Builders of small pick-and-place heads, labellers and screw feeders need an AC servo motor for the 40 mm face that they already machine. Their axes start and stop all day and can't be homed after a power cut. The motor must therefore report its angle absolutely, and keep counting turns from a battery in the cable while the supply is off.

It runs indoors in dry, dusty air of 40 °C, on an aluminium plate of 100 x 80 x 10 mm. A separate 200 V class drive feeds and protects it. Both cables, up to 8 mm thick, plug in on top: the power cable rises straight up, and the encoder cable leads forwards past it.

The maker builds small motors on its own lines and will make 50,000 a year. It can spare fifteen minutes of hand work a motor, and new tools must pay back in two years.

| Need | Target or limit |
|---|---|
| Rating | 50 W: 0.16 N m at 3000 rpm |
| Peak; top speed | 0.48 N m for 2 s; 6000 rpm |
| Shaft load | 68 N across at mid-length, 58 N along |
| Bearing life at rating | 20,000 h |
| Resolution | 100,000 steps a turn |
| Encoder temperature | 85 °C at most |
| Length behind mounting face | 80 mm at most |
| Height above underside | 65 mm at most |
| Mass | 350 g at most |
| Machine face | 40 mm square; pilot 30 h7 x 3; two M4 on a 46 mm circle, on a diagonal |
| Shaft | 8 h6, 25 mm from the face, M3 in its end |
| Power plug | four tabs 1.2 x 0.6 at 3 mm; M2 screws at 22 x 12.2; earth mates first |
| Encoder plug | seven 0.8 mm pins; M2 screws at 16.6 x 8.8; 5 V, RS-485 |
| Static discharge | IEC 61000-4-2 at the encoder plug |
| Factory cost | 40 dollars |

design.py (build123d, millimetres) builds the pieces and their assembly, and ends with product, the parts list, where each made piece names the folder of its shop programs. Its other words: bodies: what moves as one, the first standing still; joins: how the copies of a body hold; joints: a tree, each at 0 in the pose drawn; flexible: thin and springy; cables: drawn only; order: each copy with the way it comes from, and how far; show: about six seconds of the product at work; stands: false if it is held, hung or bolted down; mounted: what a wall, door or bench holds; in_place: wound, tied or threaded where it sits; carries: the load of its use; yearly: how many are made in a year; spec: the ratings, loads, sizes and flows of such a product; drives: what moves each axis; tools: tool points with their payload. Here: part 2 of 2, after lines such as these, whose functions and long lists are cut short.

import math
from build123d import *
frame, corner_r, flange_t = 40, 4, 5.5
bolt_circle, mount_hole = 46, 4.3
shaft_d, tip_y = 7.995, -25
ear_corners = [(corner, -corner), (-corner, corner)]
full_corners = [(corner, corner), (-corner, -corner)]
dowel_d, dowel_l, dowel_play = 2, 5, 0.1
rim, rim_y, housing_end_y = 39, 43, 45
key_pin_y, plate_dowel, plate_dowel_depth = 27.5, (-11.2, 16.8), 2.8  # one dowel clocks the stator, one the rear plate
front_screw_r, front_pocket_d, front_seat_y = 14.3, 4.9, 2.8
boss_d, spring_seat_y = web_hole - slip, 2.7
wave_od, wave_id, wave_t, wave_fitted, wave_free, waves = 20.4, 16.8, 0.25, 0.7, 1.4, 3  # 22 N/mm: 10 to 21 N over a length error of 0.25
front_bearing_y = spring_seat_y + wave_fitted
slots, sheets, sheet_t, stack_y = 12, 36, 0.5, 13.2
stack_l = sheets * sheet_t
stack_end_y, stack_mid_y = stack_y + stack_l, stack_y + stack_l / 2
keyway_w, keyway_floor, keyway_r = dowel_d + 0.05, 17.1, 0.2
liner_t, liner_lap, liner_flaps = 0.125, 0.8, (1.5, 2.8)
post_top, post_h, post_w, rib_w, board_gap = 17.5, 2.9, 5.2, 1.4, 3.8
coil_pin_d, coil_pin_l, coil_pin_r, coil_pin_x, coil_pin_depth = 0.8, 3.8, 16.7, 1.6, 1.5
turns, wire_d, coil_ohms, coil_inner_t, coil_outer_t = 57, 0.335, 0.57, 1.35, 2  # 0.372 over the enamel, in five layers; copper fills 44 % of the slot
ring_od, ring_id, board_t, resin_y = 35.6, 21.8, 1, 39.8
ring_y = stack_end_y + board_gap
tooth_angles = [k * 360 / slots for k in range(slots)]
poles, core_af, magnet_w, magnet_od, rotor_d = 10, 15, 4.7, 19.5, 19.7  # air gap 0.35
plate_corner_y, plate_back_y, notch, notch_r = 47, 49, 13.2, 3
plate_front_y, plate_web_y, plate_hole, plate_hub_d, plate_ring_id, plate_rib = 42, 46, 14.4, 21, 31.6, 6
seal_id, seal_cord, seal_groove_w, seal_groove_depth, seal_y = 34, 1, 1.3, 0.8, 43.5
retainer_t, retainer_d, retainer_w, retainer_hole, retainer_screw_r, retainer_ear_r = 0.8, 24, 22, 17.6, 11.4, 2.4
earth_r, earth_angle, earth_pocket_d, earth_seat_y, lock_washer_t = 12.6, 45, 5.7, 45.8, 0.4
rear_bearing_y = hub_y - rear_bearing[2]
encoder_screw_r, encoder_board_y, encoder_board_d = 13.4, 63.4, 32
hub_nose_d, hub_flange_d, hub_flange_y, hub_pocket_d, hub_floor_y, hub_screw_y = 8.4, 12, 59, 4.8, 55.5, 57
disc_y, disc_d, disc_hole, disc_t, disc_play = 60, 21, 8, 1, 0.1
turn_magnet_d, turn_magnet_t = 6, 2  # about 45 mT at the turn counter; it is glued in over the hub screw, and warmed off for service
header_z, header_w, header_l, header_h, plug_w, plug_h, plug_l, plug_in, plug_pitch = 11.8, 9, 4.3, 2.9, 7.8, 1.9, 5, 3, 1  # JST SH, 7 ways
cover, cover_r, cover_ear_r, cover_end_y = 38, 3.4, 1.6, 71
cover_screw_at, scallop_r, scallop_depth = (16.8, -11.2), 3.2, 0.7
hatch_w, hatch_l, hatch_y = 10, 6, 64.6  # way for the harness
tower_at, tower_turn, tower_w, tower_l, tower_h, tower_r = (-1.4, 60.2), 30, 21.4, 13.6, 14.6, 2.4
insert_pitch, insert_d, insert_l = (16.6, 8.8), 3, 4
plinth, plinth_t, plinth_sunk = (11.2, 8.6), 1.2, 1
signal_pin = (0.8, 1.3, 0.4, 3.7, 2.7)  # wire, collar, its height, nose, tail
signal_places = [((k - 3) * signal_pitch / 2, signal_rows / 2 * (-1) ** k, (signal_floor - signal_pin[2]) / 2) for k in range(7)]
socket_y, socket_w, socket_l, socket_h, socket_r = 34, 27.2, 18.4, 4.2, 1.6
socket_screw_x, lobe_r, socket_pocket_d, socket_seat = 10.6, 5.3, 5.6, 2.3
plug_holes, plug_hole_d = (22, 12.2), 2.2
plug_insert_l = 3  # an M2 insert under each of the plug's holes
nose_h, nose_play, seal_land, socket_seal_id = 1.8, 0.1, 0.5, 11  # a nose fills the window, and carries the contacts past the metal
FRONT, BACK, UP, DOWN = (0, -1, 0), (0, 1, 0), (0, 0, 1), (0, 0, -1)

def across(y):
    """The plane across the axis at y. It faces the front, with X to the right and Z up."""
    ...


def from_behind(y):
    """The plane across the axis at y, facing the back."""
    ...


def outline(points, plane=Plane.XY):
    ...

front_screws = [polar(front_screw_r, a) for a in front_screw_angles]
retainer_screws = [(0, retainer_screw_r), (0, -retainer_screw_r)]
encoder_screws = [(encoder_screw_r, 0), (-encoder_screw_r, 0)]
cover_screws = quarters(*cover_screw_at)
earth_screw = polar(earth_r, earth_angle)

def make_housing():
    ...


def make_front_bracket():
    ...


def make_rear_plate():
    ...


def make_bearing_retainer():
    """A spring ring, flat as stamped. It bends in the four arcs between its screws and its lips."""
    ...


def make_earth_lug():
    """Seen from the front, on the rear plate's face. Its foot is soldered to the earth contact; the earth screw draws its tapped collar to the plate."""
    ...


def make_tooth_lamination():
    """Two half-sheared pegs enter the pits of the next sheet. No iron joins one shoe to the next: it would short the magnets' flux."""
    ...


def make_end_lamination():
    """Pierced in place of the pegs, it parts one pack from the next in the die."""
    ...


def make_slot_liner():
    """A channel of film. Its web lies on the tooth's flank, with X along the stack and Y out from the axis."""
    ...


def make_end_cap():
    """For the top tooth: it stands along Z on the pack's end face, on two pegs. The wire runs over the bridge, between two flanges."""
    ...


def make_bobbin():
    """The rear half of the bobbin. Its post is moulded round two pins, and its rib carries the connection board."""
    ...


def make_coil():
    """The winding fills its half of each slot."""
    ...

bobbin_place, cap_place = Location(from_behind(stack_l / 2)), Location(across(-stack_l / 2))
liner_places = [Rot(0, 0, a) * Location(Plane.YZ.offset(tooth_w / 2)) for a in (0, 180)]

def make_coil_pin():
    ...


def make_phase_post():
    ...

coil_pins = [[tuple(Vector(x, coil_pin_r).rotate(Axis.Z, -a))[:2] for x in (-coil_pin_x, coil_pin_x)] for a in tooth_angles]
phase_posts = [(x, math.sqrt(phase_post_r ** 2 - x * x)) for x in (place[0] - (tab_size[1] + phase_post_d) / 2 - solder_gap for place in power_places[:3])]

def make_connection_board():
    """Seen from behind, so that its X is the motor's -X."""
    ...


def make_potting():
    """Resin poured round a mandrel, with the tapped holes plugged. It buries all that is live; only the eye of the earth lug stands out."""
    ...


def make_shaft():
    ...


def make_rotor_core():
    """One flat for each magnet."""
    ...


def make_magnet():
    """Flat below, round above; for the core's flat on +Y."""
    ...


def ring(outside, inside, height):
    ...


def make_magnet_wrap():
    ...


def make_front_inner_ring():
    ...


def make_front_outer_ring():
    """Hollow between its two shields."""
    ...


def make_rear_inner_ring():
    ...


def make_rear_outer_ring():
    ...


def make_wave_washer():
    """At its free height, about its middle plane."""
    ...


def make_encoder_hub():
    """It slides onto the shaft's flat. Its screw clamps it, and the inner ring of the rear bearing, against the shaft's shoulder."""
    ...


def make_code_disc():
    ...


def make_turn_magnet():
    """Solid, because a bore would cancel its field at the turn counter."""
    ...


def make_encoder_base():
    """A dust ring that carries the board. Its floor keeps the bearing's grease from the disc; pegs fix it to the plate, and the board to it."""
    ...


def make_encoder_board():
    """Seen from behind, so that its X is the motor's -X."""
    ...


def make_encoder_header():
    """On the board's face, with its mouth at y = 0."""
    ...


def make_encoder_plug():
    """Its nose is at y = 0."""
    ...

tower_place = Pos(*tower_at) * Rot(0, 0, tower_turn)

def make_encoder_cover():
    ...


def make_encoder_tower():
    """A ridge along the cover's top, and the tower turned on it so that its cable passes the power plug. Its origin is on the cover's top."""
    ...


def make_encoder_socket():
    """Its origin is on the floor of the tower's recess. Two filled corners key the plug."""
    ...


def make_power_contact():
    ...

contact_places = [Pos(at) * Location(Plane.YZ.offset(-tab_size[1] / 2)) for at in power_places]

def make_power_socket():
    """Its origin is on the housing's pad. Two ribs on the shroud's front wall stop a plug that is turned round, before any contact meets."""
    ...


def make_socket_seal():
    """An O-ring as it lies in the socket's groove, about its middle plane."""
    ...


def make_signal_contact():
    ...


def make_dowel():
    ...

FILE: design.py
def make_lock_washer():
    with BuildPart() as washer:
        add(ring(5.5, 2.7, lock_washer_t))
        with PolarLocations(5.5 / 2, 9):
            Box(1.4, 0.5, 2, mode=Mode.SUBTRACT)
    return washer.part


def make_seal():
    with BuildPart() as seal:
        Torus((seal_id + seal_cord) / 2, seal_cord / 2)
    return seal.part


def threaded_insert(length):
    with BuildPart() as insert:
        Cylinder(insert_d / 2, length, align=(Align.CENTER, Align.CENTER, Align.MAX))
        Hole(2 / 2)
    return insert.part


def make_insert():
    return threaded_insert(insert_l)


def make_plug_insert():
    return threaded_insert(plug_insert_l)


def screw(d, length, head_d, head_h, crown, key=0):
    """A screw with a hexagon socket, or without a key a cross recess. crown: the head's straight height and the diameter of its top."""
    tip = 0.12 * d
    with BuildPart() as part:
        with BuildSketch(Plane.XZ):
            with BuildLine():
                Polyline((crown[1] / 2, head_h), (0, head_h), (0, -length), (d / 2 - tip, -length), (d / 2, tip - length), (d / 2, 0), (head_d / 2, 0), (head_d / 2, crown[0]))
                SagittaArc((crown[1] / 2, head_h), (head_d / 2, crown[0]), (head_h - crown[0]) / 6)
            make_face()
        revolve(axis=Axis.Z)
        if key:
            with BuildSketch(Plane.XY.offset(head_h)):
                RegularPolygon(key / 2, 6, major_radius=False)
            extrude(amount=-0.55 * head_h, mode=Mode.SUBTRACT)
        else:
            for turn in (0, 90):
                extrude(outline([(-0.6 * d, head_h), (-0.2 * d, 0.3 * head_h), (0.2 * d, 0.3 * head_h), (0.6 * d, head_h)], Plane.XZ.rotated((0, 0, turn))),
                        amount=0.13 * d, both=True, mode=Mode.SUBTRACT)
    return part.part


def make_front_screw():
    return screw(2.5, 5, 4.5, 2.5, (2.25, 4.1), key=2)


def make_plate_screw():
    return screw(3, 8, 5.5, 3, (2.7, 5), key=2.5)


def make_ear_screw():
    return screw(3, 8, 5.7, 1.65, (0.3, 2.6), key=2)


def make_cover_screw():
    return screw(2, 25, 3.8, 2, (1.8, 3.5), key=1.5)


def make_hub_screw():
    return screw(2.5, 8, 4.5, 2.5, (2.25, 4.1), key=2)


def make_small_screw():
    return screw(2, 5, 4, 1.6, (0.7, 2.4))


def make_board_screw():
    return screw(2, 20, 4, 1.6, (0.7, 2.4))


def make_earth_screw():
    return screw(2.5, 6, 4.5, 2.5, (2.25, 4.1), key=2)


# ---------------------------------------------------------------- places

motor = Pos(0, 0, frame / 2)
on_pad = motor * Pos(0, socket_y, frame / 2)
on_cover = motor * Pos(0, 0, cover / 2)
on_deck = on_cover * tower_place * Pos(0, 0, tower_h)
in_recess = on_deck * Pos(0, 0, -plinth_sunk)
on_teeth = [motor * Pos(0, stack_mid_y, 0) * Rot(0, a, 0) for a in tooth_angles]


def backward(y, x=0, z=0):
    """A place whose Z points to the motor's back."""
    return motor * Pos(x, 0, z) * Location(from_behind(y))


def forward(y, x=0, z=0):
    """A place whose Z points to the motor's front."""
    return motor * Pos(x, 0, z) * Location(across(y))


header_place = backward(encoder_board_y + board_t, 0, header_z)

if __name__ == "__main__":
    tooth, end_tooth, liner, cap, bobbin = make_tooth_lamination(), make_end_lamination(), make_slot_liner(), make_end_cap(), make_bobbin()
    coil, coil_pin, magnet, small_screw, seal = make_coil(), make_coil_pin(), make_magnet(), make_small_screw(), make_seal()
    assembly = Compound(children=[
        motor * make_housing(),  # Housing-1
        motor * make_front_bracket(),  # Front bracket-1
        *[forward(front_seat_y, *at) * make_front_screw() for at in front_screws],  # Front screw
        motor * Pos(0, key_pin_y, keyway_floor + 0.05) * make_dowel(),  # Dowel-1
        backward(housing_end_y - plate_dowel_depth, *plate_dowel) * make_dowel(),  # Dowel-2
        *[backward(stack_y + k * sheet_t) * Rot(0, 0, a) * tooth for a in tooth_angles for k in range(sheets - 1)],  # Tooth lamination
        *[backward(stack_end_y - sheet_t) * Rot(0, 0, a) * end_tooth for a in tooth_angles],  # End lamination
        *[place * side * liner for place in on_teeth for side in liner_places],  # Slot liner
        *[place * cap_place * cap for place in on_teeth],  # End cap
        *[place * bobbin_place * bobbin for place in on_teeth],  # Bobbin
        *[place * coil for place in on_teeth],  # Coil
        *[backward(stack_end_y + post_h - coil_pin_depth, *at) * coil_pin for pair in coil_pins for at in pair],  # Coil pin
        backward(ring_y) * make_connection_board(),  # Connection board-1
        *[backward(ring_y, *at) * make_phase_post() for at in phase_posts],  # Phase post
        motor * make_potting(),  # Potting-1
        motor * make_shaft(),  # Shaft-1
        backward(stack_y) * make_rotor_core(),  # Rotor core-1
        *[backward(stack_y) * Rot(0, 0, k * 360 / poles) * magnet for k in range(poles)],  # Magnet
        backward(stack_y) * make_magnet_wrap(),  # Magnet wrap-1
        backward(front_bearing_y) * make_front_inner_ring(),  # Front inner ring-1
        backward(front_bearing_y) * make_front_outer_ring(),  # Front outer ring-1
        backward(spring_seat_y + wave_fitted / 2) * make_wave_washer(),  # Wave washer-1
        backward(rear_bearing_y) * make_rear_inner_ring(),  # Rear inner ring-1
        backward(rear_bearing_y) * make_rear_outer_ring(),  # Rear outer ring-1
        motor * make_rear_plate(),  # Rear plate-1
        backward(seal_y) * seal,  # Seal-1
        backward(plate_back_y + seal_groove_depth / 2) * seal,  # Seal-2
        *[backward(plate_corner_y, *at) * make_plate_screw() for at in full_corners],  # Plate screw
        *[backward(plate_corner_y, *at) * make_ear_screw() for at in ear_corners],  # Ear screw
        backward(plate_back_y) * Rot(0, 0, 90) * make_bearing_retainer(),  # Bearing retainer-1
        *[backward(plate_back_y + retainer_t, *at) * small_screw for at in retainer_screws],  # Retainer screw
        forward(plate_front_y) * make_earth_lug(),  # Earth lug-1
        backward(earth_seat_y, *earth_screw) * make_lock_washer(),  # Lock washer-1
        backward(earth_seat_y + lock_washer_t, *earth_screw) * make_earth_screw(),  # Earth screw-1
        on_pad * make_power_socket(),  # Power socket-1
        on_pad * Pos(0, 0, seal_groove_depth / 2) * make_socket_seal(),  # Socket seal-1
        *[on_pad * place * Pos(0, 0, plug_insert_l) * make_plug_insert() for place in GridLocations(*plug_holes, 2, 2).local_locations],  # Plug insert
        *[on_pad * place * make_power_contact() for place in contact_places],  # Power contact
        *[on_pad * Pos(x, 0, socket_seat) * small_screw for x in (-socket_screw_x, socket_screw_x)],  # Socket screw
        motor * make_encoder_base(),  # Encoder base-1
        motor * make_encoder_hub(),  # Encoder hub-1
        backward(hub_screw_y) * make_hub_screw(),  # Hub screw-1
        backward(disc_y) * make_code_disc(),  # Code disc-1
        backward(disc_y) * make_turn_magnet(),  # Turn magnet-1
        backward(encoder_board_y) * make_encoder_board(),  # Encoder board-1
        *[backward(encoder_board_y + board_t, *at) * make_board_screw() for at in encoder_screws],  # Board screw
        header_place * make_encoder_header(),  # Encoder header-1
        header_place * Pos(0, -plug_in, 0) * make_encoder_plug(),  # Encoder plug-1
        motor * make_encoder_cover(),  # Encoder cover-1
        *[backward(cover_end_y - scallop_depth, *at) * make_cover_screw() for at in cover_screws],  # Cover screw
        on_cover * make_encoder_tower(),  # Encoder tower-1
        *[on_deck * place * make_insert() for place in GridLocations(*insert_pitch, 2, 2).local_locations],  # Insert
        in_recess * make_encoder_socket(),  # Encoder socket-1
        *[in_recess * Pos(at) * make_signal_contact() for at in signal_places],  # Signal contact
    ])


def copies(name, count):
    return [f"{name}-{k + 1}" for k in range(count)]


def made(name, material, finish, **more):
    return {name: {"folder": name.lower().replace(" ", "_"), "material": material, "finish": finish, **more}}


def at(place, *point):
    return list((place * Pos(*point)).position)


def put(names, way, travel):
    return {"put": [names] if isinstance(names, str) else names, "from": way, "travel": travel}


def radial(angle):
    """The way out from the axis, at an angle from the top."""
    return math.sin(math.radians(angle)), 0, math.cos(math.radians(angle))


def signal_lead(k):
    """A fold in the ridge gives 20 of slack, so that the plug is reached with the cover drawn back."""
    x = (k - 3) * plug_pitch
    fold = [(hatch_y + 1, -1.2, UP), (hatch_y - 1, 0.7, FRONT), (54.6, 0.7, FRONT), (52.7, 2.6, UP), (54.6, 4.5, BACK), (61, 4.5, BACK), (63, 6.5, UP)]
    return [["frame", at(header_place, -x, plug_l - plug_in, header_h / 2), UP], *[["frame", at(on_cover, x, y, z), way] for y, z, way in fold],
            ["frame", at(in_recess * Pos(signal_places[k]), 0, 0, -signal_pin[4]), UP]]


packs = [[*copies("Tooth lamination", slots * (sheets - 1))[k * (sheets - 1):(k + 1) * (sheets - 1)], f"End lamination-{k + 1}"] for k in range(slots)]
liners, caps, bobbins = copies("Slot liner", 2 * slots), copies("End cap", slots), copies("Bobbin", slots)
coils, pins = copies("Coil", slots), copies("Coil pin", 2 * slots)
magnets, posts = copies("Magnet", poles), copies("Phase post", 3)
power_contacts, signal_contacts = copies("Power contact", 4), copies("Signal contact", 7)
inserts, plug_inserts = copies("Insert", 4), copies("Plug insert", 4)
locked_screws = {"Housing-1": copies("Front screw", 3) + copies("Plate screw", 2) + copies("Ear screw", 2) + copies("Socket screw", 2),
                 "Rear plate-1": copies("Retainer screw", 2) + copies("Board screw", 2) + copies("Cover screw", 4), "Shaft-1": ["Hub screw-1"]}
black = "#1f2023 plastic"

product = {
    "name": "AC servo motor, 40 mm frame, 50 W",
    "yearly": 50000,
    "pieces": {
        **made("Housing", "aluminium A380", "aluminium"),
        **made("Front bracket", "aluminium A380", "aluminium"),
        **made("Rear plate", "aluminium A380", "aluminium"),
        **made("Bearing retainer", "stainless spring steel 301", "steel", flexible=True),
        **made("Tooth lamination", "electrical steel M400-50A", "steel"),
        **made("End lamination", "electrical steel M400-50A", "steel"),
        **made("End cap", "PBT-GF30 V0", "white plastic"),
        **made("Bobbin", "PBT-GF30 V0", "white plastic"),
        **made("Coil pin", "brass C260", "tin"),
        **made("Phase post", "brass C260", "tin"),
        **made("Connection board", "FR4", "green plastic"),
        **made("Shaft", "steel C45", "steel"),
        **made("Rotor core", "sintered steel", "steel"),  # copper steel FC-0205, which yields at 340 MPa
        **made("Encoder hub", "aluminium 6061-T6", "aluminium"),
        **made("Encoder base", "PBT-GF30 V0", black),
        **made("Encoder board", "FR4", "green plastic"),
        **made("Encoder cover", "PBT-GF30 V0", black),
        **made("Encoder tower", "PBT-GF30 V0", black),
        **made("Encoder socket", "PBT-GF30 V0", black),
        **made("Signal contact", "brass C260", "gold"),
        **made("Power socket", "PBT-GF30 V0", black),
        **made("Power contact", "brass C260", "gold"),
        **made("Earth lug", "brass C260", "tin"),
        "Slot liner": {"bought": f"polyester slot film {liner_t} x {stack_l + 2 * liner_lap:g}", "material": "PET", "finish": "white plastic", "grams": 0.03, "flexible": True},
        "Coil": {"bought": f"enamelled copper wire {wire_d}, class F, {turns} turns", "material": "copper", "finish": "copper", "grams": 2.3},
        "Potting": {"bought": "epoxy potting resin, class F", "material": "resin", "finish": "#4a3a2a plastic", "grams": 10.5},
        "Magnet wrap": {"bought": f"glass-fibre banding tape 0.1 x {stack_l:g}", "material": "fabric", "finish": "#d8cfa0 plastic", "grams": 0.2},
        "Magnet": {"bought": f"NdFeB segment magnet N42SH {magnet_w} x {(magnet_od - core_af) / 2} x {stack_l:g}, nickel-plated, oriented through its thickness, unmagnetised",
                   "material": "steel", "finish": "nickel", "grams": 1.4},
        "Turn magnet": {"bought": f"NdFeB disc magnet N38SH {turn_magnet_d} x {turn_magnet_t}, magnetised across", "material": "steel", "finish": "nickel", "grams": 0.42},
        # Both bearings are of radial clearance class MC4, because their tight seats on the shaft close part of it.
        "Front inner ring": {"bought": "ball bearing 699ZZ MC4 9x20x6", "material": "bearing steel 100Cr6", "finish": "steel", "grams": 2.6},
        "Front outer ring": {"bought": "ball bearing 699ZZ MC4 9x20x6", "material": "bearing steel 100Cr6", "finish": "steel", "grams": 5.4},
        "Rear inner ring": {"bought": "ball bearing 606ZZ MC4 6x17x6", "material": "bearing steel 100Cr6", "finish": "steel", "grams": 1.5},
        "Rear outer ring": {"bought": "ball bearing 606ZZ MC4 6x17x6", "material": "bearing steel 100Cr6", "finish": "steel", "grams": 4.4},
        "Wave washer": {"bought": f"split wave washer {wave_id} x {wave_od} x {wave_t}, 15 N at {wave_fitted}", "material": "spring steel", "finish": "blackened steel", "grams": 0.2, "flexible": True},
        "Seal": {"bought": f"ORING {seal_id}x{seal_cord}", "material": "rubber NBR"},
        "Socket seal": {"bought": f"O-ring, bore {socket_seal_id}, cord {seal_cord}, laid in an oblong groove", "material": "rubber NBR", "finish": "black rubber", "grams": 0.04},
        "Code disc": {"bought": f"reflective glass code disc {disc_d} x {disc_hole} x {disc_t}, absolute and incremental track", "material": "glass", "finish": "clear", "grams": 0.75},
        "Encoder header": {"bought": "header JST SM07B-SRSS-TB, 7 ways", "material": "PA6", "finish": "#e8e0c8 plastic", "grams": 0.15},
        "Encoder plug": {"bought": "plug JST SHR-07V-S-B, 7 ways", "material": "PBT-GF30", "finish": "white plastic", "grams": 0.1},
        "Dowel": {"bought": f"ISO2338 {dowel_d}x{dowel_l}"},
        "Lock washer": {"bought": "toothed lock washer DIN 6798 A 2.7, captive on its screw", "material": "spring steel", "finish": "zinc steel", "grams": 0.05},
        "Insert": {"bought": "INSERT M2x4"},
        "Plug insert": {"bought": "INSERT M2x3"},
        "Front screw": {"bought": "ISO4762 M2.5x5", "finish": "blackened steel"},
        "Plate screw": {"bought": "ISO4762 M3x8", "finish": "blackened steel"},
        "Ear screw": {"bought": "ISO7380 M3x8", "finish": "blackened steel"},
        "Cover screw": {"bought": "ISO4762 M2x25", "finish": "blackened steel"},
        "Hub screw": {"bought": "ISO4762 M2.5x8", "material": "stainless steel 304", "finish": "steel"},  # not magnetic, as it lies under the turn magnet
        "Retainer screw": {"bought": "ISO7045 M2x5"},
        "Socket screw": {"bought": "ISO7045 M2x5", "finish": "nickel"},
        "Board screw": {"bought": "ISO7045 M2x20"},
        "Earth screw": {"bought": "ISO4762 M2.5x6"},
    },
    "bodies": {
        "frame": ["Housing-1"],
        "rotor": ["Shaft-1", "Rotor core-1", *magnets, "Magnet wrap-1", "Front inner ring-1", "Rear inner ring-1",
                  "Encoder hub-1", "Hub screw-1", "Code disc-1", "Turn magnet-1"],
    },
    "joins": [
        *[[a, b, "press"] for pack in packs for a, b in zip(pack, pack[1:])],  # peg in pit, in the die
        ["Tooth lamination-1", "Housing-1", "press"],
        ["Dowel-1", "Housing-1", "press"], ["Dowel-2", "Housing-1", "press"],
        *[[a, "Potting-1", "glue"] for a in (*bobbins, *caps, *liners, *[pack[0] for pack in packs], "Earth lug-1", "Housing-1")],
        *[[coils[k], a, "tie"] for k in range(slots) for a in (bobbins[k], caps[k])],
        *[[bobbins[k // 2], pin, "overmould"] for k, pin in enumerate(pins)],
        *[[pin, coils[k // 2], "solder"] for k, pin in enumerate(pins)],
        *[[pin, "Connection board-1", "solder"] for pin in pins + posts],
        *[[a, b, "solder"] for a, b in zip(power_contacts, [*posts, "Earth lug-1"])],
        ["Rotor core-1", "Shaft-1", "press"], ["Rotor core-1", "Shaft-1", "glue"],  # pressed on with retaining compound
        ["Front inner ring-1", "Shaft-1", "press"], ["Rear inner ring-1", "Shaft-1", "press"],
        *[[a, "Rotor core-1", "glue"] for a in magnets],
        *[["Magnet wrap-1", a, "glue"] for a in magnets],
        *[[a, b, "glue"] for b, screws in locked_screws.items() for a in screws],  # a thread-locking patch that a key undoes
        ["Code disc-1", "Encoder hub-1", "glue"], ["Turn magnet-1", "Encoder hub-1", "glue"],
        ["Encoder header-1", "Encoder board-1", "solder"],
        ["Encoder plug-1", "Encoder header-1", "press"],  # the plug's own friction lock holds it, and it pulls out by hand
        ["Encoder tower-1", "Encoder cover-1", "weld"],  # ultrasonic shear joint, all round the kerb
        ["Encoder socket-1", "Encoder tower-1", "glue"],
        *[[a, "Encoder tower-1", "press"] for a in inserts],  # knurled, and melted in
        *[["Encoder socket-1", a, "overmould"] for a in signal_contacts],
        *[["Power socket-1", a, "overmould"] for a in power_contacts + plug_inserts],
    ],
    "joints": [{"name": "shaft", "type": "hinge", "on": "frame", "moves": "rotor", "at": at(motor, 0, stack_mid_y, 0), "axis": FRONT}],
    # Four coils of 57 turns a phase, on teeth at 1.5 T, give 0.17 N m at 1.1 A and 0.49 at 3.3 A: 50 W at the rated 3000 rpm.
    # At the top speed of 6000 rpm they generate 56 V. With 2.3 ohm a phase, the warm copper loses 10 W, and iron and bearings 3 W more.
    # The rating holds on an aluminium plate of 100 x 80 x 10 in air of 40 C: frame and encoder then reach 76 C, the winding 85 C. The peak lasts 3 s.
    "drives": [{"joint": "shaft", "by": ["Tooth lamination-1", "Rotor core-1"], "rated": 0.16, "peak": 0.48, "speed": 6000 * 6, "brake": False}],
    "tools": [{"on": "Shaft-1", "at": at(motor, 0, tip_y / 2, 0), "payload_kg": 6.9}],
    "carries": [{"on": ["Shaft-1"], "newtons": 68}],
    # Power, from the drive (200 V class, 1.1 A, 3.3 A peak): contacts U, V, W > their tails > posts > connection board > 12 coils in star.
    # Earth: fourth contact, which mates first > its tail > lug > screw of its own in the rear plate > bare joint face > housing.
    # These are rigid and lie in the resin, so that no lead can reach the shaft.
    # Encoder, from the drive (5 V, 0.1 A) and the battery in its cable (3.6 V, 10 uA): seven contacts > harness > plug > header > encoder board,
    # which feeds optical sensor and turn counter and answers on the RS-485 pair, behind a TVS array. The green lead is the cable's shield, and no protective earth.
    # There is no brake or fan; fuses, overload protection and the stop circuit are the drive's.
    "cables": [
        *[{"d": 0.6, "finish": f"{colour} plastic", "through": signal_lead(k)} for k, colour in enumerate(("red", "black", "orange", "brown", "blue", "white", "green"))],
    ],
    # Bobbins and sockets are moulded round their pins and inserts, not pushed onto them
    # The sheets leave the die as finished packs. A chuck closes the twelve wound poles round a mandrel at once, and holds them until the housing grips.
    # The contacts' tails are soldered through the housing's open back. The potting mould's lid holds the earth lug where the rear plate will lie.
    # The wrapped rotor is balanced to G2.5 with putty on the core's ends, then magnetised north and south in turn in a ten-pole fixture that its flats clock.
    # The code disc is centred on the turning shaft before its glue sets. The M2 screws that clamp plastic are drawn to 0.08 N m.
    # Last, the encoder is phased: the shaft is spun while the sensor trims itself, direct current from U to V and W pulls the free rotor to a pole,
    # and that angle is written to the board's memory as the zero of commutation and of the turn counter.
    "order": [
        *[{"group": f"bobbin {k + 1}", "steps": [{"put": pins[2 * k:2 * k + 2]}, put(bobbins[k], FRONT, 8)]} for k in range(slots)],
        *[{"group": f"pack {k + 1}", "steps": [{"put": pack[-1:]}, *[put(sheet, FRONT, 2) for sheet in pack[-2::-1]]]} for k, pack in enumerate(packs)],
        *[{"group": f"pole {k + 1}", "steps": [
            {"put": [f"@pack {k + 1}"]}, put(caps[k], FRONT, 5), put(f"@bobbin {k + 1}", BACK, 5),
            put(liners[2 * k], radial(a + 90), 6), put(liners[2 * k + 1], radial(a - 90), 6), {"put": [coils[k]], "in_place": "wound"}]} for k, a in enumerate(tooth_angles)],
        {"group": "stator", "steps": [
            {"put": ["@pole 1"]}, *[put(f"@pole {k + 1}", radial(tooth_angles[k]), 10) for k in range(1, slots)], put("Connection board-1", BACK, 6), put(posts, BACK, 6)]},
        {"group": "rotor", "steps": [
            {"put": ["Shaft-1"]}, put("Rotor core-1", BACK, 48), *[put(a, radial(k * 360 / poles), 8) for k, a in enumerate(magnets)],
            {"put": ["Magnet wrap-1"], "in_place": "wound"}, put(["Front inner ring-1", "Front outer ring-1"], FRONT, 38)]},
        {"group": "rear end", "steps": [
            {"put": ["Rear plate-1"]}, put("Seal-1", FRONT, 6), put("@rotor", FRONT, 20), put(["Rear inner ring-1", "Rear outer ring-1"], BACK, 15)]},
        {"group": "front end", "steps": [{"put": ["Front bracket-1"]}, put("Wave washer-1", BACK, 8)]},
        {"group": "earth screw", "steps": [{"put": ["Earth screw-1"]}, put("Lock washer-1", FRONT, 8)]},
        {"group": "power socket", "steps": [{"put": power_contacts + plug_inserts}, put("Power socket-1", UP, 10), put("Socket seal-1", DOWN, 14)]},
        {"group": "board", "steps": [{"put": ["Encoder board-1"]}, put("Encoder header-1", BACK, 5)]},
        {"group": "encoder socket", "steps": [{"put": signal_contacts}, put("Encoder socket-1", UP, 8)]},
        {"group": "cover", "steps": [{"put": ["Encoder cover-1"]}, put("Encoder tower-1", UP, 6), put(inserts, UP, 6), put("@encoder socket", UP, 8)]},
        {"put": ["Housing-1"]}, put("Dowel-1", UP, 6), put("Dowel-2", BACK, 6), put("@stator", BACK, 40),
        put("@power socket", UP, 12), put(copies("Socket screw", 2), UP, 10), put("Earth lug-1", BACK, 12), {"put": ["Potting-1"], "in_place": "poured"},
        put("@rear end", BACK, 75), put(copies("Plate screw", 2) + copies("Ear screw", 2), BACK, 12), put("@earth screw", BACK, 12),
        put("Bearing retainer-1", BACK, 10), put(copies("Retainer screw", 2), BACK, 10),
        put("@front end", FRONT, 38), put(copies("Front screw", 3), FRONT, 14),
        put("Encoder base-1", BACK, 12), put("Encoder hub-1", BACK, 16), put("Hub screw-1", BACK, 18), put("Code disc-1", BACK, 6), put("Turn magnet-1", BACK, 6),
        put("@board", BACK, 6), put(copies("Board screw", 2), BACK, 24),
        put("Encoder plug-1", UP, 10), put("Seal-2", BACK, 20), put("@cover", BACK, 24), put(copies("Cover screw", 4), BACK, 28),
    ],
    "show": [{"move": {"shaft": 90}, "seconds": 0.6}, {"move": {"shaft": 180}, "seconds": 0.6}, {"move": {"shaft": 270}, "seconds": 0.6},
             {"move": {"shaft": -90}, "seconds": 1.2}, {"move": {"shaft": 1440}, "seconds": 3, "steady": True}],
    "stands": False,
    "mounted": ["Housing-1"],
    # Cover, rear plate and power socket are sealed. The shaft's gap, the front bracket and the unplugged sockets are not, so no IP number is given.
    "spec": {
        "grams": 310, "size": [frame, 97, None], "volts": 200, "watts": 50,
        "mates": [["Housing-1", f"PCD {bolt_circle}"], ["Shaft-1", "M3"]],
        "loads": [{"on": "Shaft-1", "newtons": 68, "way": DOWN, "at": at(motor, 0, tip_y / 2, 0)},
                  {"on": "Shaft-1", "newtons": 58, "way": BACK, "at": at(motor, 0, tip_y, 0)}, {"joint": "shaft", "newton_metres": 0.48}],
    },
}
